Job shops that run their own lathes and mills keep telling me the same two things. They can't staff the evening shift, and they don't want a robot that goes back to its maker whenever a joint wears out. I want to offer them a tending cell for the floor beside a machine: a docking station with a six-axis collaborative arm of our own, and a trolley that brings the blanks. One person wheels a full trolley in and walks away. They pay for repairs themselves, so their own fitter has to be able to change a joint with hand tools. If the power is off and somebody is pinned, one other person must be able to free them.

We'd build 200 cells a year. The arm handles 10 kg, also at full stretch, with an ISO 9409-1-50-4-M6 tool face and IP54 against coolant mist. A load is at least 35 steel blanks, 50 mm across and 60 mm long, and the trolley must take 100 kg. When a trolley comes back, its tray has to sit within 1 mm of where the arm was taught. Floor space is 1.6 m wide by 1.2 m deep with a trolley in, not counting the arm's swing. Keep the lot under 400 kg without blanks. Shops have air at 6 bar. Our control cabinet (420 wide, 600 deep, 450 high, 30 kg, cooled from below) rides in the station and gives 48 V, with a small battery for power cuts; plan on 450 W average.

I'd like it to cost us under 20,000 euros to build, arm included. We have machining, sheet metal, welding and coating here, and regular suppliers for castings, forgings, extrusions, mouldings in plastic and rubber, springs, gears, heat treatment, circuit boards and cable sets.

The designer's answer:

## What the load asks for

A blank weighs 0.92 kg, so a load is about 39 kg; the 100 kg limit sizes the trolley. The arm's worst case is 10 kg at the finger tips with every link level. The tray's worst case is a return to the same place after being wheeled about the shop.

Blanks need room for open fingers. On a 128 mm pitch there are 78 mm between them, and 7 x 6 = 42 fit a tray of 880 x 800 mm.

## Where the arm and the tray meet

| Choice | Option | Result |
|---|---|---|
| Docks | two side by side | trays alone take 1,760 mm, over 1.6 m |
| | **one, U-shaped** | 1.46 m over anchor plates and stylus cord |
| Arm's place | behind the dock | 1,044 + 228 mm of foot = 1,272 mm deep, over 1.2 m |
| | own pedestal | arm and tray are anchored apart, and can shift apart |
| | **bracket on the right wall** | one frame holds arm and tray |
| Walls | solid 25 mm plate | two weigh 265 kg; trolley and arm add almost 150 kg, which is over 400 kg before the rest |
| | **folded 5 mm sheet with 3 mm ribs** | station about 190 kg |
| Locating | guides only | 1.5 mm play each way, over 1 mm |
| | **guides, then two rising pins** | see below |

The caps of the three walls are welded into one frame. The feet are anchored because the arm is taught against the machine.

## Bringing the tray back within 1 mm

Acetal blocks under the tray run between the station's rails and centre it to 1.5 mm. Two rubber buffers stop the trolley. The tray climbs onto ten rollers, whose tops set its height at 877 mm.

Air cylinders of 32 mm bore then push two pins up: 804 mm² x 0.6 N/mm² = 482 N each. Each pin's nose gathers 5 mm. One enters a round bush with 0.14 mm play, the other a slot with 0.24 mm play across. The pins are 943 mm apart on a diagonal. With the pins' play in their guides, the tray strays about 0.25 mm either way, so 0.5 mm between two dockings.

The cabinet's shelf hangs on the rear wall, 470 mm wide between trolley columns 500 mm apart. The trolley's lower shelf passes 27 mm under it.

## Reach, and what each joint must hold

The farthest blank is √(1,052² + 320²) = 1,100 mm from the arm's axis. Links of 595 and 530 mm reach 1,119 mm with the tool upright and the wrist 160 mm above the shoulder axis, enough to lift that blank over its neighbours.

The payload's moment is 98 N x lever. The arm's own share rests on estimated masses.

| Joint | Payload, N m | With arm, about | Rated | Peak |
|---|---|---|---|---|
| J2 shoulder | 98 x 1.365 = 134 | 250 | 281 | 400 |
| J3 elbow | 98 x 0.770 = 75 | 107 | 140 | 229 |
| J4 roll | 98 x 0.268 = 26 | 31 | 43 | 70 |
| J5 pitch | 98 x 0.240 = 24 | 26 | 43 | 70 |

J6 carries the load on its axis and shares J4's size. J1 lifts nothing: 281 N m against roughly 29 kg m² of arm and load, and 20 kg m² of geared-up rotor, reaches 100°/s in about 0.3 s. Its output bearing takes 580 N m of tilt, against about 250.

At J2 the motor gives 3 N m x 160 x 0.6 = 288 N m, so the reducer's 281 N m sets the rating. The brake holds 3.5 x 160 = 560 N m.

One joint size throughout would simplify spares. But the large joint's reducer, motor and brake weigh 5.6 kg against 1.3 kg for the small. Three of them in the wrist would add some 120 N m at J2, past its rating. Three sizes it is.

## A joint that a fitter can change

Each joint is a cartridge: bought strain wave reducer, frameless motor, spring brake, encoders and drive board on one axis. It enters its casting from the output side and is held by twelve screws. Radial screws and three threaded pull pins join the next link. At J2 the pins alone take the peak torque: 400 N m / 73.7 mm / 3 = 1.8 kN each, on 6 x 4.9 mm of collar, or 62 MPa. As-cast A356 yields at around 85 MPa, and the brake slips only at 560 N m, which makes 86 MPa: before release the castings need a T6 temper, and the pin holes a fatigue sum.

Alternatives were geared motors built into each casting, where a worn reducer means stripping the link on the bench, and a sealed module, where a failed board scraps the motor.

## The bracket under the arm

Arm and payload weigh about 430 N, 213 mm out from the wall. With J2's peak of 400 N m that makes 490 N m on six M10 screws, about 1.1 kN on each upper one. If the arm stretches sideways, one 6 mm cheek sees about 11 MPa. A 20 mm aluminium plate on top gives the arm's foot a flat, threaded and dowelled seat.

## Materials and processes at 200 a year

| Pieces | Material | Process | What it asks |
|---|---|---|---|
| Walls, bracket, trolley | S235, 2 to 20 mm | laser, folding, welding, powder coat | posts stay open for the former; their lips are welded on later |
| Pendant holder, stop brackets | S355 | laser, folding | |
| Five arm links | A356 | sand casting, ends milled | core openings at the joints |
| Arm base, tool flange, cartridge parts | 6061-T6 | turning, drilling | round shapes |
| Rotor shafts | 42CrMo4 | turning, grinding | |
| Rollers, guide and entry blocks | acetal | turning, milling | steel sleeves under the blocks' screws |
| Lock pins, bushes | 420, hardened | turning, grinding | |
| Joint caps | PC-ABS | injection moulding | draft; one wrist cap serves twice |
| Fingers, pads | 301; NBR | laser and rolling; moulding | |

Die casting the links would need a die for each, and its steel cores couldn't be drawn: the shoulder opens to 146 mm behind a 116 mm seat. The cost aim also rules out milling them from solid.

## Leads, hoses and stops

All arm leads run inside, through 15 mm bores in the joints. The supply has three cores a pole; three contacts of 8.5 A share its 21 A, 7 A each; how warm a full plug gets is to be tested. Four thin cores carry CAN, standby power and the brakes' supply. Air passes a filter regulator, a solenoid valve that opens only with a trolley docked, and a selector.

Stop buttons on the pendant and the left wall drop the motor supply. Six hold-to-run buttons on the bracket each open one brake, fed by the cabinet's battery.

## Order of assembly and service

1. Weld ribs, floors and caps to the side panels, and ribs to the rear one. Screw the three walls together, weld in the rear cap, and coat the frame.
2. Add feet, shelf, bracket, locks, rails and covers.
3. Build the cartridges on the bench, and screw them into their links.
4. Join the links from the base outward, plug the leads, and fit bands, caps and gripper.
5. Join the trolley's columns by its lower shelf, screw the beams with the castors under them, and lower the tray with its slides in from above.

To change a joint, support the arm, take off the cap, unplug the leads, peel back the band, and draw pins and screws. J4 has no cap; its leads come out with the cartridge.

## Check against the brief

| Target | Verdict |
|---|---|
| 10 kg at full stretch | met at every joint by the estimated masses; grip on oily blanks to be tested |
| Collaborative arm | not shown: the boards watch speed and torque, but contact forces have to be worked out and measured to ISO/TS 15066 |
| ISO tool face | met: four M6 on 50 mm, 31.5 mm pilot |
| 35 blanks | met, 42 |
| 100 kg on the trolley | met when spread: about 213 kg in all on four castors rated 100 kg each; piled at one side edge, a leading castor gets about 87 + 33 = 120 kg and needs a higher rating; to be tested |
| Tray within 1 mm | met, about 0.5 mm |
| 1.6 x 1.2 m | met, 1.46 x 1.04 m |
| Under 400 kg | met by estimate: 336 kg, or 366 kg with the cabinet |
| IP54 arm | lipped bands and gaskets; to be tested |
| Air at 6 bar | met, 482 N a pin |
| Cabinet | fits: 460 mm between the shelf's lips, 688 mm deep, 522 mm high; but the docked trolley's lower shelf leaves its cooling 27 mm of air, so the flow has to be worked out, and that shelf opened if it falls short |
| 48 V, 450 W average | 48 V met; average to be tested |
| One person docks it | to be tested |
| Joint changed with hand tools | screws and pull pins allow it; to be tested |
| One person frees another | buttons provided, but not shown: one hand holds the button while the other lifts up to 250 N m / 1.365 m = 183 N at the tool, plus gear friction; if force or reach is too much, the buttons must go on the arm; sinking speed to be tested |
| 200 a year | no process needs more volume |
| 20,000 euros | not costed, which takes a priced parts list before release; sheet walls, sand castings and only three joint sizes serve it |

Trade-offs I accept, and what stays open:
- Output flange and next link are reamed as a pair, so the old flange must go onto the new cartridge.
- The joints have no hard stops; the controller alone limits their turns. This is open: they need stops, or safety-rated limits that also hold with a brake released by hand.
- The trolley has five heights, but the station's feet reach only the lower two.
- A 200 N push sways the tray about 1.5 mm, and the large drive boards may reach 85 °C. Both are estimates to be tested, and the boards' parts must be rated for that heat.

design.py (build123d, millimetres) builds the pieces and their assembly, and ends with product, the parts list, where each made piece names the folder of its shop programs. Its other words: bodies: what moves as one, the first standing still; joins: how the copies of a body hold; joints: a tree, each at 0 in the pose drawn; stops: copies that meet at the end of a range; couples: gears, screws, belts and cables; cables: drawn only; order: each copy with the way it comes from, and how far; show: about six seconds of the product at work; stands: false if it is held, hung or bolted down; mounted: what a wall, door or bench holds; carries: the load of its use; yearly: how many are made in a year; spec: the ratings, loads, sizes and flows of such a product; drives: what moves each axis; tools: tool points with their payload; tolerances: datums, sizes and fits that matter, by piece. Part 1 of 4:

FILE: design.py
"""Machine-tending cell: a docking station with a six-axis cobot, and a trolley with a tray of blanks."""

import functools
import math
from collections import defaultdict
from dataclasses import dataclass

from build123d import *


UP, DOWN = (Align.CENTER, Align.CENTER, Align.MIN), (Align.CENTER, Align.CENTER, Align.MAX)
CUT = Mode.SUBTRACT
SIDES = (1, -1)
PITCH = {2: 0.4, 2.5: 0.45, 3: 0.5, 4: 0.7, 5: 0.8, 6: 1, 8: 1.25, 10: 1.5, 12: 1.75, 16: 2}
CLEARANCE = {2: 2.4, 2.5: 2.9, 3: 3.4, 4: 4.5, 5: 5.5, 6: 6.6, 8: 9, 10: 11, 12: 13.5, 16: 17.5}
SUNK_HEAD = 2.24  # ISO 10642 head, in thread diameters
SUNK = 0.4  # a countersunk head lies so far under a barrel's face
LEAD_IN = 0.5
SLIP, BOND, PRESS, BEARING_FIT, SPIGOT_PLAY = 0.04, 0.06, 0.03, 0.01, 0.06  # play or interference on the diameter
SLEEVE_D, SLEEVE_HOLE = 8, 8.3  # steel sleeves take the screws' force off acetal
CLINCH_HOLE, CLINCH_SHANK, CLINCH_BODY = {6: 8.7, 8: 10.5}, {6: 0.9, 8: 1.4}, {6: (11, 4), 8: (12.7, 5.5)}  # nuts in sheet that is thinner than its thread
RIVET_HOLE, RIVET_HEAD_T, RIVET_TAIL = {6: 9, 8: 11}, 1.5, {6: 10, 8: 11.5}  # blind rivet nuts, where no press reaches behind the sheet

# ---- Station: origin on the floor amid the U, the trolley enters toward +y
WALL_IN, WALL_OUT, WALL_END = 340, 455, 430
SKIN, SOLE_T, CORNER_R, EAVE = 5, 10, 55, 2
SOLE_Z, STATION_TOP = 74, 870
WALL_FOOT, WALL_HEAD, FLOOR_Z = SOLE_Z + SOLE_T, STATION_TOP - SKIN, SOLE_Z + 2 * SOLE_T
POST_Y, POST_LIP, POST_LIP_TOP = 340, 28, 774
POST_HOLE_D, POST_HOLE_Y, POST_HOLE_Z = 40, 384, 450
POST_SPARE_HOLES = ((-378, 375), (-396, 365), (-396, 322), (-396, 280))
WALL_SCREW_Z = (130, 370, 530, 735)
RIB_T, UPRIGHT_W, UPRIGHT_DEPTH = 3, 84, 46
LEVEL_W, LEVEL_DEPTH, LEVEL_LENGTH, LEVEL_Z = 36, 30, 286, 690
RIB_HOLE_D, RIB_HOLE_X, RIB_HOLE_Z = 20, 19, (250, 450, 600)
WEB_HOLE_Y, WEB_HOLE_Z = 20, (240, 460, 640)
FOOT_X, FOOT_Y, ANCHOR_T = 412, 348, 6
FOOT_BASE_H, FOOT_STUD = 22, 125  # the studs raise the wall tops to 910, level with the trolley's second height hole
FOOT_H = FOOT_BASE_H + FOOT_STUD
SOLE_SCREWS = ((390, 402), (430, 384))
REAR_SOLE_Y, REAR_SOLE_X = 408, (-280, -100, 100, 280)
RAIL_T, RAIL_Z, RAIL_END = 5, 788, 415
RAIL_IN = WALL_IN - RAIL_T
RAIL_SCREW_Y, RAIL_SCREW_Z = 392, (812, 842)
# The rollers' tops are the docked tray's datum: the feet are set so that they take its weight off the castors' tyres.
TRAY_Z, ROLLER_D, ROLLER_W, ROLLER_X, ROLLER_PITCH = 877, 76, 25, 370, 166
ROLLER_Z = TRAY_Z - ROLLER_D / 2
AXLE_GROOVE, ROLLER_GROOVE = (11.5, 5, 6.1), (33.7, -6.3, -5)  # diameter, from, to: DIN 471 12 and DIN 472 32
ROLLER_Y = [k * ROLLER_PITCH for k in range(-2, 3)]
RAIL_HOLES = [(y + ROLLER_PITCH / 2, ROLLER_Z - 6) for y in ROLLER_Y[:-1]]
RAIL_SLOT, RAIL_SLOT_DROP = (18, 6), 19  # under each roller's screw
STOP_X, STOP_Y, STOP_RISE, STOP_H, STOP_T, BUFFER_D, BUFFER_H, BUFFER_STUD = 300, 350, 17, 66, 6, 30, 30, 20
SENSOR_AT, SENSOR_RISE = RAIL_HOLES[-1], 4.5  # the sensor looks across the trolley's way, which so can't strike it
STOP_Z = sum(RAIL_SCREW_Z) / 2
LOCK_X, LOCK_Y, LOCK_PIN_D, LOCK_STROKE, LOCK_GUIDE_H = 415, 224, 16, 25, 56
CYLINDER_SIDE, CYLINDER_LENGTH, CYLINDER_HOLES, CYLINDER_ROD, CYLINDER_PORT = 47, 69, 32.5, 7, 8.2  # ISO 21287, 32 bore
LOCK_PIN_LENGTH = LOCK_GUIDE_H - CYLINDER_ROD + 2
BLOCK_Z, BLOCK_H, BLOCK_NOSE, BLOCK_CHEEK, BLOCK_W, BLOCK_REACH = 159, 118, 54, 4, 49, 68
BLOCK_SCREW_X, BLOCK_SCREW_PITCH, BLOCK_CHAMFER, BLOCK_SINK = 368, 80, 9, 44
SHELF_Z, SHELF_W, SHELF_FRONT, SHELF_EDGE = 245, 470, -315, 28
SHELF_SCREWS = [(s * x, SHELF_Z - drop) for s in SIDES for x, drop in ((80, 22), (200, 22), (140, 60))]
GUSSET_X, GUSSET_FRONT, SHELF_DROP = 115, 130, 76
COVER_T, COVER_W, COVER_H, COVER_INSET, FRONT_COVER_W = 2, 66, 142, 7, 46
SELECTOR_AT, SOCKETS_AT, BLANK_COVERS_AT = (-230, 505), (312, 292), ((-230, 296), (312, 520))
LEFT_COVERS_AT = (SELECTOR_AT, BLANK_COVERS_AT[0])  # turned half round with the wall
FRONT_COVER_X, FRONT_COVER_Z, LOWER_COVER_Z = 375, 750, 205
GLAND_DROP, SOCKET_RISE = 38, 28
AIR_INLET_AT = (318, 186)
SPARE_HOLES = ((-300, 815), (-246, 815), (-192, 815), (-300, 722))
REAR_SPARE_HOLES = [(s * 268, z) for s in SIDES for z in (722, 800)]
STOP_BUTTON_AT = (-280, 630)  # on the left wall, by the entry
EARTH_X, EARTH_Z = 384, 340
REGULATOR_SIDE, REGULATOR_L, REGULATOR_DROP, REGULATOR_PLATE_T, INLET_FITTING_L = 40, 66, 62, 2, 30
BRACKET_T, BRACKET_BACK_T, BRACKET_W, BRACKET_END, BRACKET_TOP = 6, 10, 200, 762, 851
BRACKET_ROOT, BRACKET_ROOT_Z, BRACKET_TIP_Z, BRACKET_FOOT, BRACKET_R = WALL_OUT + BRACKET_BACK_T, 650, 712, 625, 14
BRACKET_SCREWS = [(s * 78, z) for s in SIDES for z in (644, 722, 800)]  # the same on all three walls
BRACKET_CABLE_AT, GROMMET_D = (64, 761), 25
RELEASE_D, RELEASE_DEPTH, RELEASE_Z, RELEASE_X = 16, 26, 780, [610 + 25 * k for k in range(6)]  # a brake release button for each axis, in the rear cheek
ADAPTER_T, ADAPTER_R, ADAPTER_BACK, ADAPTER_CORNER, ADAPTER_BORE = 20, 128, 461, 12, 50
ADAPTER_SCREWS = [(x, s * 64) for x in (-150, 40) for s in SIDES]
PENDANT_W, PENDANT_H, PENDANT_T, PENDANT_R, PENDANT_TILT = 326, 276, 36, 28, 41
PENDANT_AT, TETHER_LENGTH, PENDANT_STOP_Y = (674, -246, 762), 112, 86
HOLDER_T, HOLDER_W, HOLDER_KNEE, HOLDER_SCREW_X, HOLDER_SCREW_Z = 3, 252, 70, (580, 650, 720), 828
HOOK_LIP, HOLDER_CHEEK_H, HOLDER_CHEEK_Y, HOLDER_PLAY = 14, 20, (-90, 50), 1  # the cheeks take the push on the pendant's stop button

# ---- Trolley: origin on the floor under the middle of the blanks
TROLLEY_OUT = 1318
TRAY_W, TRAY_L, TRAY_Y, TRAY_R, TRAY_T = 880, 800, 25, 36, 6
TRAY_NOSE, RAMP_H, RAMP_ANGLE = TRAY_Y + TRAY_L / 2, 3, 12  # the tray climbs onto the rollers by a ramp under its leading edge
# Guide blocks run between the rails, level with the lock pins, which gather 5 mm
GUIDE_PLAY, GUIDE_IN, GUIDE_L, GUIDE_T, GUIDE_TAPER, GUIDE_SCREW_X, GUIDE_PITCH = 1.5, 312, 90, 20, (6, 22), 321.5, 50
FLAG_D, FLAG_L = 12, 35
SPACER_H, FIXTURE_T = 10, 3
POCKET_D, POCKET_PITCH, POCKETS = 51, 64, (13, 12)
SPACERS = [(x, y) for x in (-418, -160, 160, 418) for y in (TRAY_Y - 382, POCKET_PITCH / 2, TRAY_Y + 382)]
BLANK_D, BLANK_H, BLANKS = 50, 60, (7, 6)
BUSH_D, BUSH_COLLAR, BUSH_LENGTH = 24, 3, 10
BUSH_SEAT, BUSH_BORE, BUSH_SLOT = BUSH_D + 0.06, LOCK_PIN_D + 0.1, (LOCK_PIN_D + 3, LOCK_PIN_D + 0.2)
COLUMN_T, COLUMN_IN, COLUMN_OUT, COLUMN_L, COLUMN_Y, COLUMN_TOP = 3, 250, 328, 436, -74, 800
COLUMN_CHAMFER, COLUMN_RETURN = 19, 70
HEIGHT_X, HEIGHT_Z = 288, [585 + 40 * k for k in range(5)]
SLIDE_T, SLIDE_IN, SLIDE_OUT, SLIDE_FOOT, SLIDE_PLAY = 4, 272, 310, 565, 1
SLIDE_SCREW_X, SLIDE_SCREW_Y = 288, (-160, 0, 160)
SLIDE_END, SLIDE_TOP = COLUMN_L / 2 - COLUMN_T - SLIDE_PLAY / 2, TRAY_Z - 12
BRACE_FOOT, BRACE_LAP = COLUMN_TOP + 6, 22
CASTOR_D, CASTOR_W, CASTOR_H, CASTOR_TRAIL, SWIVEL_Y, FIXED_Y, FIXED_HOLES = 125, 37, 155, 36, -489, 270, 76
BEAM_W, BEAM_T, BEAM_FRONT, BEAM_REAR = 72, 20, -524, 334
BEAM_X, BEAM_TOP = COLUMN_OUT - COLUMN_T - BEAM_W / 2, CASTOR_H + BEAM_T
BEAM_SCREW_Y = (-160, -54, 54, 160)
STRIP_T, STRIP_FLOOR, STRIP_HOLES, STRIP_Y = 8, 3, 166, (-401, 220)
LOWER_SHELF_Z, LOWER_SHELF_L, LOWER_SHELF_SCREW_Y, LOWER_SHELF_SCREW_Z = 215, 384, 168, 236
CROSS_T, REAR_CROSS_T, CROSS_Y, CROSS_W, CROSS_FOOT, CROSS_FLANGE, REAR_CROSS_FLANGE = 4, 6, 320, 592, 772, 32, 48
CROSS_SCREWS = [(x, CROSS_Y - 22) for x in (-270, -96, 96, 270)]
HANDLE_D, HANDLE_WALL, HANDLE_Y, HANDLE_Z, HANDLE_ARM_T = 28, 2, -585, 968, 8
HANDLE_SCREWS = ((-344, 841), (-368, 841))
HANDLE_FOOT_T, HANDLE_FOOT_AT, HANDLE_FOOT_SCREWS = 6, (310, -320), ((8, -32), (8, 32))


# ---- Arm
@dataclass(frozen=True)
class JointSize:
    """One size of joint cartridge. Its origin is the reducer's seat, and +z is the output"""

    name: str
    skin: float  # barrel, outside
    wall: float
    band: float  # sealing band's thickness
    frame: int  # strain wave size
    gearing: tuple  # ratio, largest average torque, peak torque, tilting moment
    flange: tuple  # reducer's flange: diameter, thickness, bolt circle, screws, thread, screw length
    body: float
    depth: float
    out_z: float
    skirt: float  # the next link's collar reaches so far back over the reducer
    output: tuple  # diameter, bolt circle, screws, thread, screw length
    dowel: tuple  # in the reducer's flange and in its output: diameter, length
    stub: tuple  # input shaft: diameter, bore
    pilot: tuple  # for the motor flange: diameter, bolt circle, thread
    spigot: tuple  # output flange: diameter, height, web, radial screws, and thread and length of these and of the pins
    motor: tuple  # stator diameter, stack, end turns, air gap diameter, rotor bore, N m, amperes, rpm
    can: tuple  # motor housing: diameter, tie screws' thread, length and circle
    brake: tuple  # diameter, length, N m
    board: tuple  # name, diameter, standoff circle, thread, standoff length
    lead: tuple  # the motor lead's slot: radius, width
    grams: tuple  # reducer housing, output, input, stack with its slots' copper, end turns, rotor, brake

    rated = property(lambda s: min(s.gearing[1], int(s.motor[5] * s.gearing[0] * EFFICIENCY)))
    port_z = property(lambda s: s.out_z - s.skirt)  # end of the next link
    lip_z = property(lambda s: s.port_z - 1)  # end of the housing
    top_z = property(lambda s: s.out_z + s.spigot[1])  # the next link's shoulder
    screw_z = property(lambda s: s.out_z + s.spigot[1] / 2 - 1)  # over two threads' diameters from the collar's end
    pin_hole = property(lambda s: s.spigot[4] - BEARING_FIT)
    band_seat = property(lambda s: s.skin - 2 * s.band)
    ring = property(lambda s: 2 * s.flange[4])  # thickness of the seat
    rim_z = property(lambda s: -s.depth - CAN_RIM)  # where the motor housing seats on the motor flange
    register = property(lambda s: s.motor[0] - 1.4)  # bore of the motor housing, ahead of the stator
    stack_z = property(lambda s: -s.depth - CAN_FLOOR - 1.5 - s.motor[2])
    can_z = property(lambda s: s.stack_z - s.motor[1] - s.motor[2] - 2.5)
    shield_z = property(lambda s: s.can_z - SHIELD_T)
    reader_z = property(lambda s: s.shield_z - BRAKE_FLANGE - s.board[4])
    board_z = property(lambda s: s.reader_z - READER_H)
    board_back = property(lambda s: s.board_z - BOARD_T)
    throat = property(lambda s: max(s.body, s.can[0], s.board[1]) + 1)  # bore of the seat, which the cartridge passes
    hub = property(lambda s: s.pilot[0] - 4)
    hub_z = property(lambda s: -s.depth - 2.5)
    set_screw = property(lambda s: (4, 10) if s.frame > 25 else (3, 5))
    set_z = property(lambda s: s.hub_z - 3.5)


EFFICIENCY, STUB_LENGTH, CAN_FLOOR, SHIELD_T, BRAKE_FLANGE, READER_H, BOARD_T = 0.6, 14, 4, 7, 3, 10.5, 1.6
CAN_RIM, CAN_SPIGOT, CAN_SCREW_ANGLE, TIE_SINK, TIE_SINK_D = 7, 2, 45, 4.5, 6
ROTOR_BEARING, TUBE_BEARING = ("6805", 25, 37, 7), ("6703", 17, 23, 4)  # name, bore, outside, width
SHAFT_BORE, TAIL_D, TAIL_FLATS, RING_SEAT = 19, 24, 22.4, 22  # the rotor shaft under brake and encoder
KEY_W, KEY_L, KEY_SUNK, KEYWAY_REACH, KEYWAY_L = 3, 6, 1.8, 2.9, 6.5  # DIN 6885; the keyway ends round, beyond the key
TUBE_D, TUBE_BORE, TUBE_END, TUBE_SEAT, FLANGE_BORE = 18, 15, TUBE_BEARING[1] - BEARING_FIT, 8, 22
RING_T, RING_GAP, MOTOR_RING_D, OUTPUT_RING_D = 3.5, 0.8, 36, 30
DOWEL_PLAY, ODD_SCREW = 0.02, 6  # one radial screw of each joint is out of step by so many degrees: the link goes on one way only
LINK_PINS, PIN_SUNK = 3, 0.5  # radial pins between the screws take torque and bending without play
# The heat bridge of J1 and J2 stands on the end shield, and reaches over the drive board's transistors
BRIDGE_W, BRIDGE_D, BRIDGE_BORE, BRIDGE_T, BRIDGE_BOSS, BRIDGE_CIRCLE, BRIDGE_SCREW_ANGLE = 46, 110, 90, 6, 2, 104, 14
GAP_PAD_Y, GAP_PAD_T, GAP_PAD_GAP = (20, 30), 3, 2.8
LARGE = JointSize("Large", 156, 5, 1.6, 32, (160, 281, 400, 580), (147, 11, 132, 12, 5, 20), 115, 32.5, 25, 7, (97, 72, 12, 5, 16), (6, 16), (44, 36), (70, 83, 4),
                  (142, 14, 8, 12, 6, 16), (100, 19, 6, 75, 62, 3, 15.5, 2700), (114, 3, 40, 106), (70, 18, 3.5), ("Large", 88, 78, 3, 20), (41, 6),
                  (3160, 900, 250, 368, 240, 221, 420))
MEDIUM = JointSize("Medium", 122, 4.5, 1.25, 25, (160, 140, 229, 258), (115, 9, 102, 12, 4, 16), 90, 27.5, 21, 6, (76, 57, 12, 4, 12), (4, 12), (35, 29), (49, 58, 3),
                   (110, 12, 6, 9, 5, 12), (70, 21, 5, 51, 40, 1.5, 9.8, 2700), (88, 3, 40, 79), (56, 14, 2), ("Large", 88, 78, 3, 16), (31.5, 6),
                   (1500, 420, 130, 220, 90, 129, 240))
SMALL = JointSize("Small", 90, 4, 1, 17, (120, 51, 70, 124), (84, 7, 74, 12, 3, 12), 64, 24, 16, 5, (54, 40, 12, 3, 10), (3, 10), (25, 19), (40, 48, 3),
                  (80, 9, 5, 9, 4, 10), (58, 14, 4, 41, 32, 0.6, 4.4, 3800), (67, 2, 30, 62.5), (48, 12, 0.6), ("Small", 66, 59, 2.5, 14), (26.5, 4),
                  (730, 200, 70, 100, 48, 50, 150))
STANDOFF_ANGLE = 30
# All sockets face the cap, and the leads come round the board's edge through three notches
SOCKET_ANGLE = {"bus in": 180, "bus out": 0, "motor": 90, "brake": 305, "encoders": 235, "signal in": 254, "signal out": 286}
SOCKET_INSET = {"motor": -1, "signal in": 8, "signal out": 8}
NOTCH_ANGLE = {"motor": 48, "encoders": 208, "bus out": 332}
BAND_STRETCH, BAND_PLAY, BAND_LIP = 0.8, 0.3, {"Large": 1.8, "Medium": 1.7, "Small": 1.4}  # on the diameter; the lip is tighter than the grip, whose stretch so can't lift it
BOARD_BORE, GROMMET_LIP, SOCKET_R, NOTCH_R = 16, 1.2, {"Large": 34, "Small": 25}, {"Large": 5, "Small": 4.5}
PLUGS = {"Bus": (3, 2), "Large motor": (6, 2), "Small motor": (5, 1)}  # Micro-Fit 3.0: columns, rows
PLUG_H, SMALL_PLUG_H, LEAD_BEND = 17.6, 7.5, 6


@dataclass(frozen=True)
class CapSize:
    """A barrel's rear cap, and the rim that it is screwed to."""

    name: str
    d: float
    height: float
    edge: float
    opening: float
    thread: float

    circle = property(lambda s: s.opening + 2.5 * s.thread)
    sleeve = property(lambda s: s.thread + 1.5)


SHOULDER_CAP, ROOT_CAP = CapSize("Shoulder", 147, 9, 6, 124, 4), CapSize("Upper arm", 136, 36, 26, 112, 4)
ELBOW_CAP, WRIST_CAP = CapSize("Elbow", 116, 29, 15, 96, 3), CapSize("Wrist", 90, 19, 12, 71, 3)
CAP_WALL, CAP_SEAT, CAP_RIM, CAP_DRAFT, CAP_SCREW_ANGLE = 2.5, 2.7, 8, 0.02, 60
GASKET_T, CAP_SLEEVE = 2, 4  # the screws seat on sleeves, which leave 1.3 of the foam
GASKET_GAP = CAP_SLEEVE - CAP_SEAT
STOCK, DRAFT, CORE_PRINT, BAND_LAND = 2, 0.08, 24, 12  # on cast ends: machining stock, slope, length of the core's seat, room round a band

BASE_X, BASE_D, BASE_FOOT_T, BASE_CIRCLE, BASE_SCREWS, BASE_SEAT_Z, DOWEL_D = 668, 228, 9, 200, 6, 10, 8
DOWEL_HOLE = DOWEL_D + 0.05
BASE_BORE, BASE_GASKET_D, BASE_FLOOR_D, BASE_FLOOR_Z, BASE_FLOOR_T = 124, 144, 162, 6, 2
BASE_GASKET_Z = BASE_FLOOR_Z + 0.75 * GASKET_T  # the recess's floor: the plate takes a quarter off the foam
J1_SEAT, SHOULDER_HEIGHT, SHOULDER_TOP, SHOULDER_SLANT, SHOULDER_TOP_D = 84, 192, 258, 11, 148
J2_SEAT, J3_SEAT, UPPER_ARM, ROOT_BACK, ELBOW_BACK = 118, 114, 595, 223, 217
FOREARM_OFFSET, J4_SEAT, FOREARM, FOREARM_TIP_D = 12, 170, 530, 73
J5_SEAT, FOREARM_BACK, WRIST_OFFSET, J6_SEAT, WRIST_BACK = -48, 68, 120, 46, -52
# The upper arm's root, the shoulder in which it ends, and the tube: along, centre, half width, half depth
UPPER_ARM_ROWS = (((0, 161, 56, 66), (50, 161, 56, 69), (100, 165, 58, 70), (132, 161, 61, 66)), ((132, 161, 61, 66), (142, 158, 59, 61)),
                  ((142, 158, 59, 61), (180, 156, 59, 59), (220, 156, 59, 59), (300, 156, 59, 59), (380, 156, 59, 59), (450, 157, 59, 59), (500, 160, 56, 58), (550, 161, 54, 56),
                   (UPPER_ARM, 161, 54, 55)))
ELBOW_ROWS = (((61, 79), (-61, 79)), ((62, 73), (-57, 49)), ((65, 68), (-40, 12)), ((71, 65), (-6, -20)), ((80, 62), (38, -36)), ((94, 60), (82, -38)),
              ((118, 58), (118, -36)), ((142, 57), (142, -34)), ((162, 57), (162, -33)))  # points on the inside and the outside of the bend
TOOL_FACE, TOOL_D, TOOL_CIRCLE, TOOL_PILOT, TOOL_PIN_HOLE = 80, 63, 50, 31.5, 6.02  # ISO 9409-1-50-4-M6
COUPLING_T, GRIPPER_SPIGOT, GRIPPER_D, GRIPPER_LENGTH, GRIPPER_HEAD = 12, 30, 58, 92, (76, 50)
GRIPPER_SCREW, GRIPPER_FLOOR = (9, 18), 10
JAW_X, JAW_Z, JAW_W, JAW_SLOPE, JAW_TRAVEL, JAW_SCREW_X, SECTOR_W = 22, 82, 20, 25, 44, (15, 22), 6
FINGER_T, FINGER_R, FINGER_BEND, FINGER_TIP, FINGER_Z = 3, 24, 72, 22, 3
GRIP_AT, PAD_L, PAD_W, PAD_T, PAD_VEE, PAD_DRAFT = 22, 20, 18, 8.4, 150, 2  # at this travel of the jaws both vees lie along a blank
PAD_SLOPE = JAW_SLOPE + GRIP_AT + FINGER_BEND - 90
TOOL_POINT = 240
POSE = {"J1": -2, "J2": -31, "J3": -81.5, "J4": 0, "J5": -67.5, "J6": 45}  # from upright and straight


# ---- Features that many pieces share

def strip(points, thickness, radii):
    """The section of a folded sheet, from its middle line and its inside radii."""
    points = [Vector(p) for p in points]
    ways = [(b - a).normalized() for a, b in zip(points, points[1:])]
    radii = radii if isinstance(radii, tuple) else (radii,) * (len(points) - 2)
    lefts = [Vector(-w.Y, w.X) for w in ways]
    mitres = [lefts[0], *((a + b) / (1 + a.dot(b)) for a, b in zip(lefts, lefts[1:])), lefts[-1]]
    rims = {s: [p + m * (s * thickness / 2) for p, m in zip(points, mitres)] for s in SIDES}
    face = Face(Wire.make_polygon(rims[-1] + rims[1][::-1]))
    for k, radius in enumerate(radii):
        inside = 1 if ways[k].cross(ways[k + 1]).Z > 0 else -1
        for s in SIDES:
            face = face.fillet_2d(radius + thickness * (s != inside), [face.vertices().sort_by_distance(rims[s][k + 1])[0]])
    return face


def outline(*corners):
    """A flat face through corners (u, v) or (u, v, radius)."""
    face = Face(Wire.make_polygon([c[:2] for c in corners]))
    for corner in corners:
        if len(corner) > 2:
            face = face.fillet_2d(corner[2], [face.vertices().sort_by_distance((*corner[:2], 0))[0]])
    return face


def turned(*corners):
    """A solid about z through corners (diameter, z), or (diameter, z, chamfer); a negative third size is a radius."""
    face = Face(Wire.make_polygon([(c[0] / 2, c[1]) for c in corners]))
    for corner in corners:
        if len(corner) > 2:
            at = [face.vertices().sort_by_distance((corner[0] / 2, corner[1], 0))[0]]
            face = face.chamfer_2d(corner[2], corner[2], at) if corner[2] > 0 else face.fillet_2d(-corner[2], at)
    return Solid.revolve(Plane.XZ * face, 360, Axis.Z)


def facing(at, way):
    """A place whose z points that way: out of a face, for holes and screws."""
    return Plane(at, z_dir=way).location


def circle_of(diameter, count, z=0, start=0, flip=False):
    """Places on a bolt circle, looking up or down."""
    return [Rot(0, 0, start + 360 * k / count) * Pos(diameter / 2, 0, z) * Rot(180 * flip, 0, 0) for k in range(count)]


def spokes(diameter, count, z, start=0):
    """Places round a barrel, looking outward."""
    return [at * Rot(0, 90, 0) for at in circle_of(diameter, count, z, start)]


def drill(places, diameter, depth):
    with Locations(*places):
        Cylinder(diameter / 2, depth, align=DOWN, mode=CUT)


def tap(places, thread, depth):
    """Blind threads, with the core hole two pitches deeper."""
    drill(places, thread, depth)
    drill(places, thread - PITCH[thread], depth + 2 * PITCH[thread])


def countersink(places, thread, depth, sunk=0):
    """On a barrel the cone runs on into the air."""
    with Locations(*places), Locations((0, 0, 2 * sunk)):
        CounterSinkHole(CLEARANCE[thread] / 2, SUNK_HEAD * thread / 2 + 2 * sunk, depth + 2 * sunk, 90)


def rivet_holes(places, thread, depth):
    """Countersunk, so that what is screwed on lies flat on the sheet."""
    with Locations(*places):
        CounterSinkHole(RIVET_HOLE[thread] / 2, RIVET_HOLE[thread] / 2 + RIVET_HEAD_T, depth, 90)


def section_at(x):
    """A sketch plane across x, with y to the right and z up."""
    return Plane.YZ.offset(x)


def front_at(y):
    """A sketch plane across y, with x to the right and z up; it looks toward -y."""
    return Plane.XZ.offset(-y)


# ---- Station. Pieces of a side wall are drawn for the right wall, in the station's frame; the left wall is the same, turned half round.

def on_outside(spots, rise=0):
    return [facing((WALL_OUT + rise, y, z), (1, 0, 0)) for y, z in spots]


def cover_screws(width=COVER_W):
    return [Pos(u * (width / 2 - COVER_INSET), v * (COVER_H / 2 - COVER_INSET), COVER_T) for u in SIDES for v in SIDES]


def cover_place(y, z):
    return Plane((WALL_OUT, y, z), x_dir=(0, 1, 0), z_dir=(1, 0, 0)).location


def front_cover_place(side, z=FRONT_COVER_Z):
    return Plane((side * FRONT_COVER_X, -WALL_END, z), x_dir=(1, 0, 0), z_dir=(0, -1, 0)).location


def lower_cover_screws(side):
    """The entry block takes the fourth one's place."""
    return [p for p in cover_screws(FRONT_COVER_W) if p.position.Y > 0 or side * p.position.X > 0]


def rail_screws(x):
    return [facing((x, s * RAIL_SCREW_Y, z), (-1, 0, 0)) for s in SIDES for z in RAIL_SCREW_Z]


def wall_screws(side, x):
    return [facing((side * x, POST_HOLE_Y, z), (-side, 0, 0)) for z in WALL_SCREW_Z]


def block_screws(side, y):
    return [facing((side * BLOCK_SCREW_X, y, BLOCK_Z + s * BLOCK_SCREW_PITCH / 2), (0, -1, 0)) for s in SIDES]


def side_panel(service):
    """The right wall's skin; both ends are folded round into posts, which stay open for the corners' former."""
    inner, outer, end = WALL_IN + SKIN / 2, WALL_OUT - SKIN / 2, WALL_END - SKIN / 2
    half = [(inner, -POST_Y), (inner, -end), (outer, -end)]
    with BuildPart() as panel:
        extrude(Plane.XY.offset(WALL_FOOT) * strip(half + [(x, -y) for x, y in half[::-1]], SKIN, (SKIN, CORNER_R - SKIN, CORNER_R - SKIN, SKIN)),
                WALL_HEAD - WALL_FOOT, dir=(0, 0, 1))
        with Locations((WALL_IN, 0, POST_LIP_TOP)):  # the flanges are cut back beside the rollers
            Box(2 * SKIN + 2, 2 * ROLLER_Y[-1] + ROLLER_D + 8, WALL_HEAD, align=UP, mode=CUT)
        drill([facing((WALL_IN, s * POST_HOLE_Y, POST_HOLE_Z), (-1, 0, 0)) for s in SIDES], POST_HOLE_D, SKIN)
        rivet_holes(rail_screws(WALL_IN) + wall_screws(1, WALL_IN), 8, SKIN)
        rivet_holes(block_screws(1, -WALL_END), 6, SKIN)
        drill([facing((WALL_IN, y, z), (-1, 0, 0)) for y, z in POST_SPARE_HOLES], 7, SKIN)
        for z, screws in ((FRONT_COVER_Z, cover_screws(FRONT_COVER_W)), (LOWER_COVER_Z, lower_cover_screws(1))):
            drill([front_cover_place(1, z) * p * Pos(0, 0, -COVER_T) for p in screws], 4, SKIN)
        drill(on_outside(BRACKET_SCREWS), CLEARANCE[10], SKIN)
        drill(on_outside([BRACKET_CABLE_AT]), GROMMET_D, SKIN)
        drill(on_outside(SPARE_HOLES), 9, SKIN)
        covers = (SELECTOR_AT, SOCKETS_AT, *BLANK_COVERS_AT) if service else [(-y, z) for y, z in LEFT_COVERS_AT]
        with BuildSketch(section_at(WALL_OUT)):
            with Locations(*covers):
                RectangleRounded(COVER_W - 22, COVER_H - 32, 6)
        extrude(amount=-SKIN, mode=CUT)
        drill([cover_place(*at) * p * Pos(0, 0, -COVER_T) for at in covers for p in cover_screws()], 4, SKIN)
        if service:
            drill(on_outside([AIR_INLET_AT]), 13.5, SKIN)
        else:
            drill(on_outside([STOP_BUTTON_AT]), 22.3, SKIN)
    return panel.part


def make_right_panel():
    return side_panel(service=True)


def make_left_panel():
    return mirror(side_panel(service=False), Plane.YZ)


def make_post_lip():
    """Welded to a post's flange, and dressed flush: folded, it would stand in the way of the corner's former"""
    with BuildPart() as lip:
        Box(POST_LIP - SKIN, SKIN, POST_LIP_TOP - WALL_FOOT, align=(Align.MIN, Align.CENTER, Align.MIN))
    return lip.part


def on_rear(spots, y=WALL_END, way=1):
    return [facing((x, y, z), (0, way, 0)) for x, z in spots]


def rear_sole_screws(z):
    return [Pos(x, REAR_SOLE_Y, z) * Rot(180, 0, 0) for x in REAR_SOLE_X]


def make_rear_panel():
    inner, skin = WALL_IN - SKIN / 2, WALL_END - SKIN / 2
    with BuildPart() as panel:
        extrude(Plane.XY.offset(WALL_FOOT) * strip([(-inner, POST_Y + 8), (-inner, skin), (inner, skin), (inner, POST_Y + 8)], SKIN, SKIN), WALL_HEAD - WALL_FOOT, dir=(0, 0, 1))
        with Locations(*[(s * WALL_IN, WALL_END, POST_LIP_TOP) for s in SIDES]):  # the flanges stop under the rails
            Box(22, 200, WALL_HEAD, align=UP, mode=CUT)
        with Locations((0, WALL_END, WALL_FOOT)):
            Box(2 * WALL_IN - 32, 20, 2 * SKIN, align=UP, mode=CUT)
        extrude(section_at(0) * strip([(skin, WALL_FOOT + 20), (skin, WALL_FOOT + SKIN / 2), (WALL_END - 36, WALL_FOOT + SKIN / 2)], SKIN, SKIN), WALL_IN - 21, both=True)
        for side in SIDES:
            drill(wall_screws(side, WALL_IN - SKIN), CLEARANCE[8], SKIN)
            drill([facing((side * WALL_IN, POST_HOLE_Y, POST_HOLE_Z), (side, 0, 0))], POST_HOLE_D, SKIN)
        drill(rear_sole_screws(WALL_FOOT), CLINCH_HOLE[6], SKIN)
        drill(on_rear(BRACKET_SCREWS), CLEARANCE[10], SKIN)
        drill(on_rear(SHELF_SCREWS), CLEARANCE[8], SKIN)
        drill(on_rear(REAR_SPARE_HOLES), 9, SKIN)
    return panel.part


def channel(width, depth, length):
    """A rib along z, standing with its legs on the plane x = 0."""
    half, back = (width - RIB_T) / 2, RIB_T / 2 - depth
    return extrude(strip([(0, -half), (back, -half), (back, half), (0, half)], RIB_T, RIB_T), length, dir=(0, 0, 1), mode=Mode.PRIVATE)


def make_upright_rib():
    with BuildPart() as rib:
        add(channel(UPRIGHT_W, UPRIGHT_DEPTH, WALL_HEAD - FLOOR_Z))
        drill([facing((-RIB_HOLE_X, UPRIGHT_W / 2, z - FLOOR_Z), (0, 1, 0)) for z in RIB_HOLE_Z], RIB_HOLE_D, UPRIGHT_W)
        drill([facing((-UPRIGHT_DEPTH, y, z - FLOOR_Z), (-1, 0, 0)) for y in (-WEB_HOLE_Y, WEB_HOLE_Y) for z in WEB_HOLE_Z], RIVET_HOLE[6], RIB_T)
    return rib.part


def make_level_rib():
    with BuildPart() as rib:
        add(channel(LEVEL_W, LEVEL_DEPTH, LEVEL_LENGTH))
    return rib.part


def lock_screws(z):
    return [Pos(LOCK_X + s * CYLINDER_HOLES / 2, LOCK_Y + s * CYLINDER_HOLES / 2, z) for s in SIDES]


def make_side_cap():
    out, end, r = WALL_OUT + EAVE, WALL_END + EAVE, CORNER_R + EAVE
    with BuildPart() as plate:
        with BuildSketch(Plane.XY.offset(WALL_HEAD)):
            add(outline((RAIL_IN, -end, 3), (out, -end, r), (out, end, r), (RAIL_IN, end, 3)))
            with Locations(*[(ROLLER_X, y) for y in ROLLER_Y]):
                RectangleRounded(ROLLER_W + 5, 60, 3, mode=CUT)
        extrude(amount=SKIN)
        drill([Pos(LOCK_X, LOCK_Y, STATION_TOP)], LOCK_PIN_D + 1, SKIN)
        countersink(lock_screws(STATION_TOP), 6, SKIN)
    return plate.part


def make_rear_cap():
    """Butt-welded between the side caps and dressed flush: the three make one frame, which takes the arm's torque."""
    with BuildPart() as plate:
        with BuildSketch(Plane.XY.offset(WALL_HEAD)):
            with Locations((0, WALL_END + EAVE)):
                Rectangle(2 * RAIL_IN, WALL_END + EAVE - POST_Y - 6, align=(Align.CENTER, Align.MAX))
        extrude(amount=SKIN)
    return plate.part


def make_wall_floor():
    """Welded into the foot of a side wall. It carries the upright rib, and so the arm's moment, to both feet"""
    out, end, back, waist = WALL_OUT - SKIN, WALL_END - SKIN, FOOT_Y - 28, WALL_OUT - SKIN - UPRIGHT_DEPTH - 6
    half = [(waist, 30 - back, 20), (WALL_IN + 34, -back, 20), (WALL_IN + 34, -end), (out, -end, CORNER_R - SKIN)]
    with BuildPart() as plate:
        extrude(Plane.XY.offset(WALL_FOOT) * outline(*half, *[(x, -y, *r) for x, y, *r in half[::-1]]), SOLE_T, dir=(0, 0, 1))
        drill([Pos(FOOT_X, s * FOOT_Y, FLOOR_Z) for s in SIDES], CLEARANCE[16], SOLE_T)
        drill([Pos(x, s * y, FLOOR_Z) for x, y in SOLE_SCREWS for s in SIDES], 8, SOLE_T)
    return plate.part


def make_side_sole():
    out, end, pad = WALL_OUT + EAVE, WALL_END + EAVE, FOOT_Y - 30
    half = [(out - 36, -pad, 12), (WALL_IN - EAVE, -pad, 8), (WALL_IN - EAVE, -end, 8), (out, -end, CORNER_R + EAVE)]
    with BuildPart() as plate:
        extrude(Plane.XY.offset(SOLE_Z) * outline(*half, *[(x, -y, r) for x, y, r in half[::-1]]), SOLE_T, dir=(0, 0, 1))
        drill([Pos(FOOT_X, s * FOOT_Y, WALL_FOOT) for s in SIDES], CLEARANCE[16], SOLE_T)
        drill([Pos(x, s * y, WALL_FOOT) for x, y in SOLE_SCREWS for s in SIDES], CLEARANCE[8], SOLE_T)
    return plate.part


def make_rear_sole():
    with BuildPart() as plate:
        with BuildSketch(Plane.XY.offset(SOLE_Z)):
            with Locations((0, WALL_END + EAVE)):
                RectangleRounded(2 * (WALL_IN - EAVE) - 2, 42, 3, align=(Align.CENTER, Align.MAX))
        extrude(amount=SOLE_T)
        drill(rear_sole_screws(SOLE_Z), CLEARANCE[6], SOLE_T)
    return plate.part


def make_anchor_plate():
    """Under a foot, with two holes for M12 floor anchors."""
    with BuildPart() as plate:
        with BuildSketch():
            with Locations((32, 0)):
                RectangleRounded(156, 98, 14)
            with Locations((68, 20), (68, -20)):
                Circle(6.5, mode=CUT)
        extrude(amount=ANCHOR_T)
        countersink([Rot(180, 0, 0)], 8, ANCHOR_T)
    return plate.part


def make_levelling_foot():
    with BuildPart() as foot:
        add(turned((0, 0), (38, 0), (38, 4), (20, 20), (16, FOOT_BASE_H), (16, FOOT_H, 1), (0, FOOT_H)))
        drill([Rot(180, 0, 0)], 8, 14)
    return foot.part


def make_rail():
    with BuildPart() as rail:
        with BuildSketch(section_at(RAIL_IN)):
            with Locations((0, (RAIL_Z + WALL_HEAD) / 2)):
                RectangleRounded(2 * RAIL_END, WALL_HEAD - RAIL_Z, 3)
            with Locations(*[(y, ROLLER_Z) for y in ROLLER_Y]):
                Circle(8.4 / 2, mode=CUT)
            with Locations(*RAIL_HOLES):
                Circle(7, mode=CUT)
            with Locations(*[(y, ROLLER_Z - RAIL_SLOT_DROP) for y in ROLLER_Y]):
                SlotOverall(*RAIL_SLOT, rotation=90, mode=CUT)
        extrude(amount=RAIL_T)
        drill(rail_screws(RAIL_IN), CLEARANCE[8], RAIL_T)
    return rail.part


def ring(outside, bore, z0, z1):
    with BuildPart() as piece:
        add(turned((bore, z0), (outside, z0), (outside, z1), (bore, z1)))
    return piece.part


def make_roller(grooved=True):
    """Its bore takes a 6201 bearing, whose middle is the origin."""
    half = ROLLER_W / 2
    with BuildPart() as roller:
        add(turned((ROLLER_D, -half, 1.5), (ROLLER_D, half, 1.5), (27, half), (27, 5), (32 - 0.09, 5), (32 - 0.09, -half + 1.5), (33, -half + 0.5), (33, -half)))
        if grooved:
            add(ring(ROLLER_GROOVE[0], 27, *ROLLER_GROOVE[1:]), mode=CUT)
    return roller.part


def make_roller_axle(grooved=True):
    rail = WALL_IN - ROLLER_X
    with BuildPart() as axle:
        add(turned((0, rail), (17, rail, LEAD_IN), (17, -5), (12 + BEARING_FIT, -5), (12 + BEARING_FIT, 8, LEAD_IN), (0, 8)))
        if grooved:
            add(ring(17, *AXLE_GROOVE), mode=CUT)
        tap([Pos(0, 0, rail) * Rot(180, 0, 0)], 8, 14)
    return axle.part


def make_stop_bracket():
    leg, t = RAIL_IN - STOP_T / 2, STOP_T
    with BuildPart() as bracket:
        extrude(Plane.XY.offset(STOP_Z - STOP_H / 2) * strip([(leg, RAIL_SCREW_Y + 18), (leg, STOP_Y + t / 2), (STOP_X - 18, STOP_Y + t / 2)], t, 10), STOP_H, dir=(0, 0, 1))
        drill(rail_screws(RAIL_IN - t)[:2], CLEARANCE[8], t)
        drill([facing((STOP_X, STOP_Y, STOP_Z + s * STOP_RISE), (0, -1, 0)) for s in SIDES], 8, t)
    return bracket.part


def make_buffer():
    with BuildPart() as buffer:
        add(turned((0, -BUFFER_STUD), (8, -BUFFER_STUD), (8, 0), (BUFFER_D, 0), (BUFFER_D, BUFFER_H, -2), (0, BUFFER_H)))
    return buffer.part


def make_trolley_sensor():
    """An M12 inductive sensor with its front nut."""
    with BuildPart() as sensor:
        add(turned((0, -32), (10, -32), (12, -28), (12, SENSOR_RISE, 0.3), (0, SENSOR_RISE)))
        with BuildSketch():
            RegularPolygon(8.5, 6, major_radius=False)
        extrude(amount=4)
    return sensor.part


def make_entry_block():
    """About the front inner corner of the right post."""
    outer = BLOCK_W - BLOCK_CHEEK
    with BuildPart() as block:
        with BuildSketch():
            add(outline((-BLOCK_CHEEK, -BLOCK_NOSE), (outer, -BLOCK_NOSE), (outer, 0), (0, 0), (0, BLOCK_REACH), (-BLOCK_CHEEK, BLOCK_REACH)))
        extrude(amount=BLOCK_H / 2, both=True)
        chamfer(block.faces().sort_by(Axis.Y)[0].edges().filter_by(Axis.Z), BLOCK_CHAMFER)
        seats = [Pos(-WALL_IN, 0, -BLOCK_Z) * p for p in block_screws(1, -BLOCK_NOSE)]
        drill(seats, 12, BLOCK_SINK)
        drill(seats, SLEEVE_HOLE, BLOCK_NOSE)
    return block.part


def make_controller_shelf():
    t, half, rear = SKIN, SHELF_W / 2, WALL_END - SKIN
    floor, top = SHELF_Z + t / 2, SHELF_Z + SHELF_EDGE
    with BuildPart() as shelf:
        extrude(front_at(SHELF_FRONT) * strip([(t / 2 - half, top), (t / 2 - half, floor), (half - t / 2, floor), (half - t / 2, top)], t, t), rear - 12 - SHELF_FRONT, dir=(0, 1, 0))
        extrude(section_at(0) * strip([(rear - 20, floor), (rear - t / 2, floor), (rear - t / 2, SHELF_Z - SHELF_DROP)], t, t), half - 14, both=True)
        with Locations((0, rear, SHELF_Z)):  # round the rear wall's rib
            Box(UPRIGHT_W + 16, 2 * UPRIGHT_DEPTH + 12, 200, mode=CUT)
        with BuildSketch(Plane.XY.offset(SHELF_Z)):
            with Locations((0, 70)):
                RectangleRounded(210, 190, 12)
            with Locations(*[(s * 62, y) for s in SIDES for y in range(-270, -50, 26)], *[(s * 168, y) for s in SIDES for y in range(-270, 100, 26)]):
                SlotOverall(62, 10)
        extrude(amount=t, mode=CUT)
        drill(on_rear(SHELF_SCREWS, rear), CLINCH_HOLE[8], t)
    return shelf.part


def make_shelf_gusset():
    """Welded under the shelf and to its flange"""
    flange, foot = WALL_END - 2 * SKIN, SHELF_Z - SHELF_DROP + 2
    with BuildPart() as gusset:
        with BuildSketch(section_at(0)):
            add(outline((GUSSET_FRONT, SHELF_Z), (GUSSET_FRONT, SHELF_Z - 8, 3), (flange - 10, foot, 3), (flange, foot), (flange, SHELF_Z - 8), (flange - 8, SHELF_Z)))
        extrude(amount=SKIN / 2, both=True)
    return gusset.part


def cover(width, *holes):
    with BuildPart() as plate:
        with BuildSketch():
            RectangleRounded(width, COVER_H, 9)
            for y, diameter in holes:
                with Locations((0, y)):
                    Circle(diameter / 2, mode=CUT)
        extrude(amount=COVER_T)
        drill(cover_screws(width), CLEARANCE[4], COVER_T)
    return plate.part


def make_blank_cover():
    return cover(COVER_W)


def make_front_cover():
    return cover(FRONT_COVER_W)


def make_lower_cover():
    """Cut out round the entry block; turned over, it serves on the left post."""
    with BuildPart() as plate:
        with BuildSketch():
            RectangleRounded(FRONT_COVER_W, COVER_H, 9)
            with Locations((WALL_IN + BLOCK_W - BLOCK_CHEEK + 1 - FRONT_COVER_X, BLOCK_Z + BLOCK_H / 2 + 1 - LOWER_COVER_Z)):
                Rectangle(FRONT_COVER_W, COVER_H, align=(Align.MAX, Align.MAX), mode=CUT)
        extrude(amount=COVER_T)
        drill(lower_cover_screws(1), CLEARANCE[4], COVER_T)
    return plate.part


def make_selector_cover():
    return cover(COVER_W, (0, 22.3), (-GLAND_DROP, 12.3))


def make_socket_cover():
    return cover(COVER_W, (SOCKET_RISE, 20.3), (-SOCKET_RISE, 20.3))


def make_lock_guide():
    """Hangs under the cap, with the cylinder below it"""
    with BuildPart() as guide:
        add(turned((58, 0, LEAD_IN), (58, -LOCK_GUIDE_H, LEAD_IN), (LOCK_PIN_D, -LOCK_GUIDE_H, LEAD_IN), (LOCK_PIN_D, 0, LEAD_IN)))
        drill([Pos(-LOCK_X, -LOCK_Y) * p for p in lock_screws(0)], CLEARANCE[6], LOCK_GUIDE_H)
    return guide.part


def make_lock_pin():
    d = LOCK_PIN_D - SLIP
    with BuildPart() as pin:
        add(turned((0, 0), (d, 0, LEAD_IN), (d, LOCK_PIN_LENGTH - 9), (d - 6, LOCK_PIN_LENGTH), (0, LOCK_PIN_LENGTH)))
        tap([Rot(180, 0, 0)], 8, 16)
    return pin.part


def cylinder_threads():
    return [Pos(u * CYLINDER_HOLES / 2, v * CYLINDER_HOLES / 2, 0) for u in SIDES for v in SIDES]


def cylinder_ports():
    return [facing((0, -CYLINDER_SIDE / 2, -z), (0, -1, 0)) for z in (CYLINDER_PORT, CYLINDER_LENGTH - CYLINDER_PORT)]


def make_cylinder_body():
    with BuildPart() as body:
        with BuildSketch():
            RectangleRounded(CYLINDER_SIDE, CYLINDER_SIDE, 4.7)
        extrude(amount=-CYLINDER_LENGTH)
        drill(cylinder_threads(), 6, 12)
        drill(cylinder_ports(), 9.73, 7.5)  # G1/8
        drill([Pos()], 12.2, CYLINDER_LENGTH - 2 * CYLINDER_PORT)
    return body.part


def make_cylinder_rod():
    with BuildPart() as rod:
        add(turned((0, 2 * CYLINDER_PORT - CYLINDER_LENGTH), (12, 2 * CYLINDER_PORT - CYLINDER_LENGTH), (12, CYLINDER_ROD, LEAD_IN), (0, CYLINDER_ROD)))
        drill([Pos(0, 0, CYLINDER_ROD)], 8, 14)
    return rod.part


def make_restrictor():
    with BuildPart() as fitting:
        add(turned((0, -6), (9.73, -6), (9.73, 0), (14, 0), (14, 12), (12, 12), (12, 26, 1), (0, 26)))
        drill([Pos(0, 0, 26)], 6, 12)
        drill([Pos(0, 0, 26)], 3, 32)
    return fitting.part


def make_selector_head():
    """A 22 mm knob; its collar seats on the cover at z = 0."""
    with BuildPart() as head:
        add(turned((0, -14), (22, -14), (22, 0), (30, 0), (30, 9, 1), (26, 9), (26, 13), (0, 13)))
        with Locations((0, 0, 13)):
            Box(7, 26, 13, align=UP)
    return head.part


def valve_ports():
    """Supply 1, outlets 2 and 4, and on the far side the silenced exhausts 3 and 5."""
    return [facing((x, y, z), (x, 0, 0)) for x, y, z in ((16, -11, -37), (16, 7, -24), (16, 7, -50), (-16, 0, -24), (-16, 0, -50))]


def make_selector_valve():
    with BuildPart() as valve:
        with Locations((0, 0, -COVER_T)):
            Box(32, 36, 62, align=DOWN)
        drill([Pos(0, 0, -COVER_T)], 22, 13)
        drill(valve_ports(), 6, 10)
        drill(valve_ports()[1:3], 9.73, 7.5)  # G1/8
    return valve.part


def branch_mouths():
    return [Pos(s * 6, 0, 32) for s in SIDES]


def make_branch_fitting():
    """Shares one outlet of the valve between both cylinders"""
    with BuildPart() as fitting:
        add(turned((0, -6), (9.73, -6), (9.73, 0), (12, 0), (12, 10), (0, 10)))
        with BuildSketch(Plane.XY.offset(10)):
            SlotOverall(24, 12)
        extrude(amount=22)
        drill(branch_mouths(), 6, 18)
        drill([Pos(0, 0, 17)], 7, 23)
    return fitting.part


def make_air_inlet():
    """A G1/4 quick coupling; its shoulder seats on the wall at z = 0."""
    with BuildPart() as inlet:
        add(turned((7, -SKIN - 10), (13.16, -SKIN - 10), (13.16, 0), (19, 0), (19, 12), (14, 12), (14, 42), (24, 44), (24, 66, 1), (7, 66)))
    return inlet.part


def make_inlet_fitting():
    """Screwed on the inlet behind the wall, as its nut"""
    with BuildPart() as fitting:
        with BuildSketch():
            RegularPolygon(8.5, 6, major_radius=False)
        extrude(amount=INLET_FITTING_L / 2)
        Cylinder(6.5, INLET_FITTING_L, align=UP)
        drill([Rot(180, 0, 0)], 13.16, 12)  # G1/4
        drill([Pos(0, 0, INLET_FITTING_L)], 6, 14)
        drill([Pos(0, 0, INLET_FITTING_L)], 4, INLET_FITTING_L)
    return fitting.part


REGULATOR_MIDDLE = Pos(0, -REGULATOR_DROP, REGULATOR_PLATE_T + REGULATOR_SIDE / 2)
REGULATOR_COIL = REGULATOR_MIDDLE * Pos(33, 46) * Rot(-90, 0, 0)
REGULATOR_PORTS = [REGULATOR_MIDDLE * facing((x, 0, 0), (x, 0, 0)) for x in (-REGULATOR_SIDE / 2, REGULATOR_L - REGULATOR_SIDE / 2)]  # in, out

def regulator_screws(z):
    return [Pos(s * WEB_HOLE_Y, 0, z) for s in SIDES]


def make_filter_regulator():
    """Hangs by its plate on the upright rib, with its bowl free below.
    A solenoid valve at its outlet lets air to the selector only while the trolley sensor is covered"""
    with BuildPart() as unit:
        with BuildSketch():
            with Locations((0, 10)):
                RectangleRounded(2 * WEB_HOLE_Y + 18, REGULATOR_DROP + 28, 4, align=(Align.CENTER, Align.MAX))
        extrude(amount=REGULATOR_PLATE_T)
        with Locations(REGULATOR_MIDDLE * Pos(-REGULATOR_SIDE / 2, 0)):
            Box(REGULATOR_L, REGULATOR_SIDE, REGULATOR_SIDE, align=(Align.MIN, Align.CENTER, Align.CENTER))
        with Locations(REGULATOR_MIDDLE * Rot(-90, 0, 0)):
            add(turned((0, -84), (22, -84), (34, -70), (34, 0), (28, 0), (28, 50, 2), (0, 50)))
        with Locations(REGULATOR_COIL):
            Box(22, 22, 26, align=DOWN)
        drill(regulator_screws(REGULATOR_PLATE_T), CLEARANCE[6], REGULATOR_PLATE_T)
        drill(REGULATOR_PORTS, 6, 12)
    return unit.part


def make_panel_socket():
    with BuildPart() as socket:
        add(turned((0, -22), (17, -22), (17, -12), (20, -12), (20, 0), (26, 0), (26, 3), (22, 3), (22, 14), (17, 14), (17, 4), (0, 4)))
    return socket.part


def make_cable_gland():
    with BuildPart() as gland:
        add(turned((6, -9), (12, -9), (12, 0), (16, 0), (16, 5), (15, 5), (15, 18, 3), (6, 18)))
    return gland.part


def make_grommet(hole, bore, wall, lip=2):
    with BuildPart() as grommet:
        add(turned((bore, -wall - lip), (hole + 3, -wall - lip, lip / 2), (hole + 3, -wall), (hole, -wall), (hole, 0), (hole + 1 + 2 * lip, 0), (hole + 1 + 2 * lip, lip, lip / 2), (bore, lip)))
    return grommet.part


def make_earth_stud():
    with BuildPart() as stud:
        add(turned((0, 0), (7.5, 0), (7.5, 1), (6, 1), (6, 10, 0.6), (0, 10)))
    return stud.part


def make_ring_terminal():
    """Its lead leaves along x."""
    with BuildPart() as terminal:
        with BuildSketch():
            Circle(6)
            Rectangle(12, 3.4, align=(Align.MIN, Align.CENTER))
            Circle(3.2, mode=CUT)
        extrude(amount=0.8)
        with BuildSketch(section_at(11)):
            with Locations((0, 2)):
                Circle(2.45)
                Circle(1.2, mode=CUT)
        extrude(amount=10.5)
    return terminal.part


def make_stop_button():
    with BuildPart() as button:
        add(turned((0, -47), (21, -47), (21, -16), (22, -16), (22, 0), (29.5, 0), (29.5, 11), (20, 11), (20, 20), (40, 20), (40, 39, -8), (0, 39)))
    return button.part


def make_release_button():
    """Its button lies flush in the head, against a chance press"""
    with BuildPart() as button:
        add(turned((0, -RELEASE_DEPTH), (RELEASE_D - 2, -RELEASE_DEPTH), (RELEASE_D - 2, -15), (RELEASE_D, -15), (RELEASE_D, 0), (18, 0), (18, 2, 0.8), (12.2, 2), (12.2, 1), (12, 1), (12, 2), (0, 2)))
    return button.part


def make_bracket_back():
    with BuildPart() as plate:
        with BuildSketch(section_at(WALL_OUT)):
            with Locations((0, (BRACKET_FOOT + BRACKET_TOP) / 2)):
                RectangleRounded(BRACKET_W + 20, BRACKET_TOP - BRACKET_FOOT, 8)
        extrude(amount=BRACKET_BACK_T)
        drill(on_outside(BRACKET_SCREWS, BRACKET_BACK_T), 10, BRACKET_BACK_T)
        drill(on_outside([BRACKET_CABLE_AT], BRACKET_BACK_T), GROMMET_D + 8, BRACKET_BACK_T)
    return plate.part


def holder_screws(y):
    return [facing((x, y, HOLDER_SCREW_Z), (0, -1, 0)) for x in HOLDER_SCREW_X]


def make_bracket_top():
    """Lies between the cheeks, and is folded down at their end."""
    t = BRACKET_T
    top, end = BRACKET_TOP - t / 2, BRACKET_END - t / 2
    with BuildPart() as plate:
        extrude(front_at(0) * strip([(BRACKET_ROOT, top), (end, top), (end, BRACKET_TIP_Z)], t, BRACKET_R - t), BRACKET_W / 2 - t, both=True)
        drill([Pos(BASE_X, 0, BRACKET_TOP)], ADAPTER_BORE + 10, t)
        drill([Pos(BASE_X + x, y, BRACKET_TOP) for x, y in ADAPTER_SCREWS], CLEARANCE[10], t)
    return plate.part


def release_buttons(y):
    return [facing((x, y, RELEASE_Z), (0, 1, 0)) for x in RELEASE_X]


def bracket_cheek(holes, diameter):
    with BuildPart() as cheek:
        with BuildSketch(front_at(0)):
            add(outline((BRACKET_ROOT, BRACKET_ROOT_Z), (BRACKET_ROOT + 60, BRACKET_ROOT_Z, 30), (BRACKET_END - 60, BRACKET_TIP_Z, 30), (BRACKET_END, BRACKET_TIP_Z),
                        (BRACKET_END, BRACKET_TOP, BRACKET_R), (BRACKET_ROOT, BRACKET_TOP)))
            with Locations((BRACKET_ROOT + 90, 750)):
                Circle(35, mode=CUT)
        extrude(amount=BRACKET_T / 2, both=True)
        drill(holes, diameter, BRACKET_T)
    return cheek.part


def make_bracket_cheek():
    return bracket_cheek(holder_screws(-BRACKET_T / 2), 6)


def make_button_cheek():
    """The bracket's rear cheek"""
    return bracket_cheek(release_buttons(BRACKET_T / 2), RELEASE_D + 0.3)


def make_adapter_plate():
    """About the arm's axis, with its underside on z = 0."""
    with BuildPart() as plate:
        with BuildSketch():
            with BuildLine():
                FilletPolyline((0, ADAPTER_R), (ADAPTER_BACK - BASE_X, ADAPTER_R), (ADAPTER_BACK - BASE_X, -ADAPTER_R), (0, -ADAPTER_R), radius=ADAPTER_CORNER)
                ThreePointArc((0, -ADAPTER_R), (ADAPTER_R, 0), (0, ADAPTER_R))
            make_face()
            Circle(ADAPTER_BORE / 2, mode=CUT)
        extrude(amount=ADAPTER_T)
        drill(base_screws(ADAPTER_T), 8, ADAPTER_T)
        drill([Pos(x, y, ADAPTER_T) for x, y in ADAPTER_SCREWS], 10, ADAPTER_T)
        drill(base_dowels(ADAPTER_T), DOWEL_D - PRESS, ADAPTER_T)
    return plate.part


PENDANT_PLACE = Pos(*PENDANT_AT) * Rot(PENDANT_TILT, 0, 0)
TETHER_SEAT = Pos(PENDANT_W / 2 - PENDANT_R, PENDANT_H / 2 - PENDANT_R) * spokes(2 * PENDANT_R, 1, PENDANT_T / 2, 30)[0]
PENDANT_STOP_SEAT = facing((PENDANT_W / 2, PENDANT_STOP_Y, PENDANT_T / 2), (1, 0, 0))


def make_pendant_holder():
    t, foot, wall = HOLDER_T, -PENDANT_H / 2 - HOLDER_T / 2, -BRACKET_W / 2 - HOLDER_T / 2
    side, (low, high) = PENDANT_W / 2 + HOLDER_PLAY + t / 2, HOLDER_CHEEK_Y
    hook = [(foot + HOOK_LIP, PENDANT_T + 0.5 + t / 2), (foot, PENDANT_T + 0.5 + t / 2), (foot, -t / 2), (HOLDER_KNEE, -t / 2)]
    line = [((p := (PENDANT_PLACE * Pos(0, y, z)).position).Y, p.Z) for y, z in hook]
    with BuildPart() as cheeks:
        extrude(front_at(low) * strip([(-side, HOLDER_CHEEK_H), (-side, -t / 2), (side, -t / 2), (side, HOLDER_CHEEK_H)], t, t), high - low, dir=(0, 1, 0))
        fillet(cheeks.edges().filter_by(Axis.X).group_by(Axis.Z)[-1], 6)
    with BuildPart() as holder:
        add(PENDANT_PLACE * cheeks.part)
        extrude(section_at(PENDANT_AT[0]) * strip([*line, (wall, line[-1][1]), (wall, HOLDER_SCREW_Z + 14)], t, t), HOLDER_W / 2, both=True)
        with Locations(PENDANT_PLACE * Pos(0, foot - 10, -10)):  # two hooks are left
            Box(HOLDER_W - 48, 60, PENDANT_T + 20, align=UP, mode=CUT)
        drill(holder_screws(wall - t / 2), CLEARANCE[6], t)
    return holder.part


def make_pendant_case():
    with BuildPart() as case:
        with BuildSketch():
            RectangleRounded(PENDANT_W, PENDANT_H, PENDANT_R)
        extrude(amount=PENDANT_T)
        fillet(case.edges().filter_by(Axis.Z, reverse=True), 7)
        with BuildSketch(Plane.XY.offset(PENDANT_T)):
            RectangleRounded(PENDANT_W - 44, PENDANT_H - 44, 6)
        extrude(amount=-4, mode=CUT)
        drill([facing((0, -PENDANT_H / 2, PENDANT_T / 2), (0, -1, 0))], 9, 12)  # socket of the lead
        drill([TETHER_SEAT], 8, 8)
        drill([PENDANT_STOP_SEAT], 16, 28)
    return case.part


def make_pendant_screen():
    with BuildPart() as screen:
        with BuildSketch(Plane.XY.offset(PENDANT_T - 4)):
            RectangleRounded(PENDANT_W - 45, PENDANT_H - 45, 5.5)
        extrude(amount=2.5)
    return screen.part
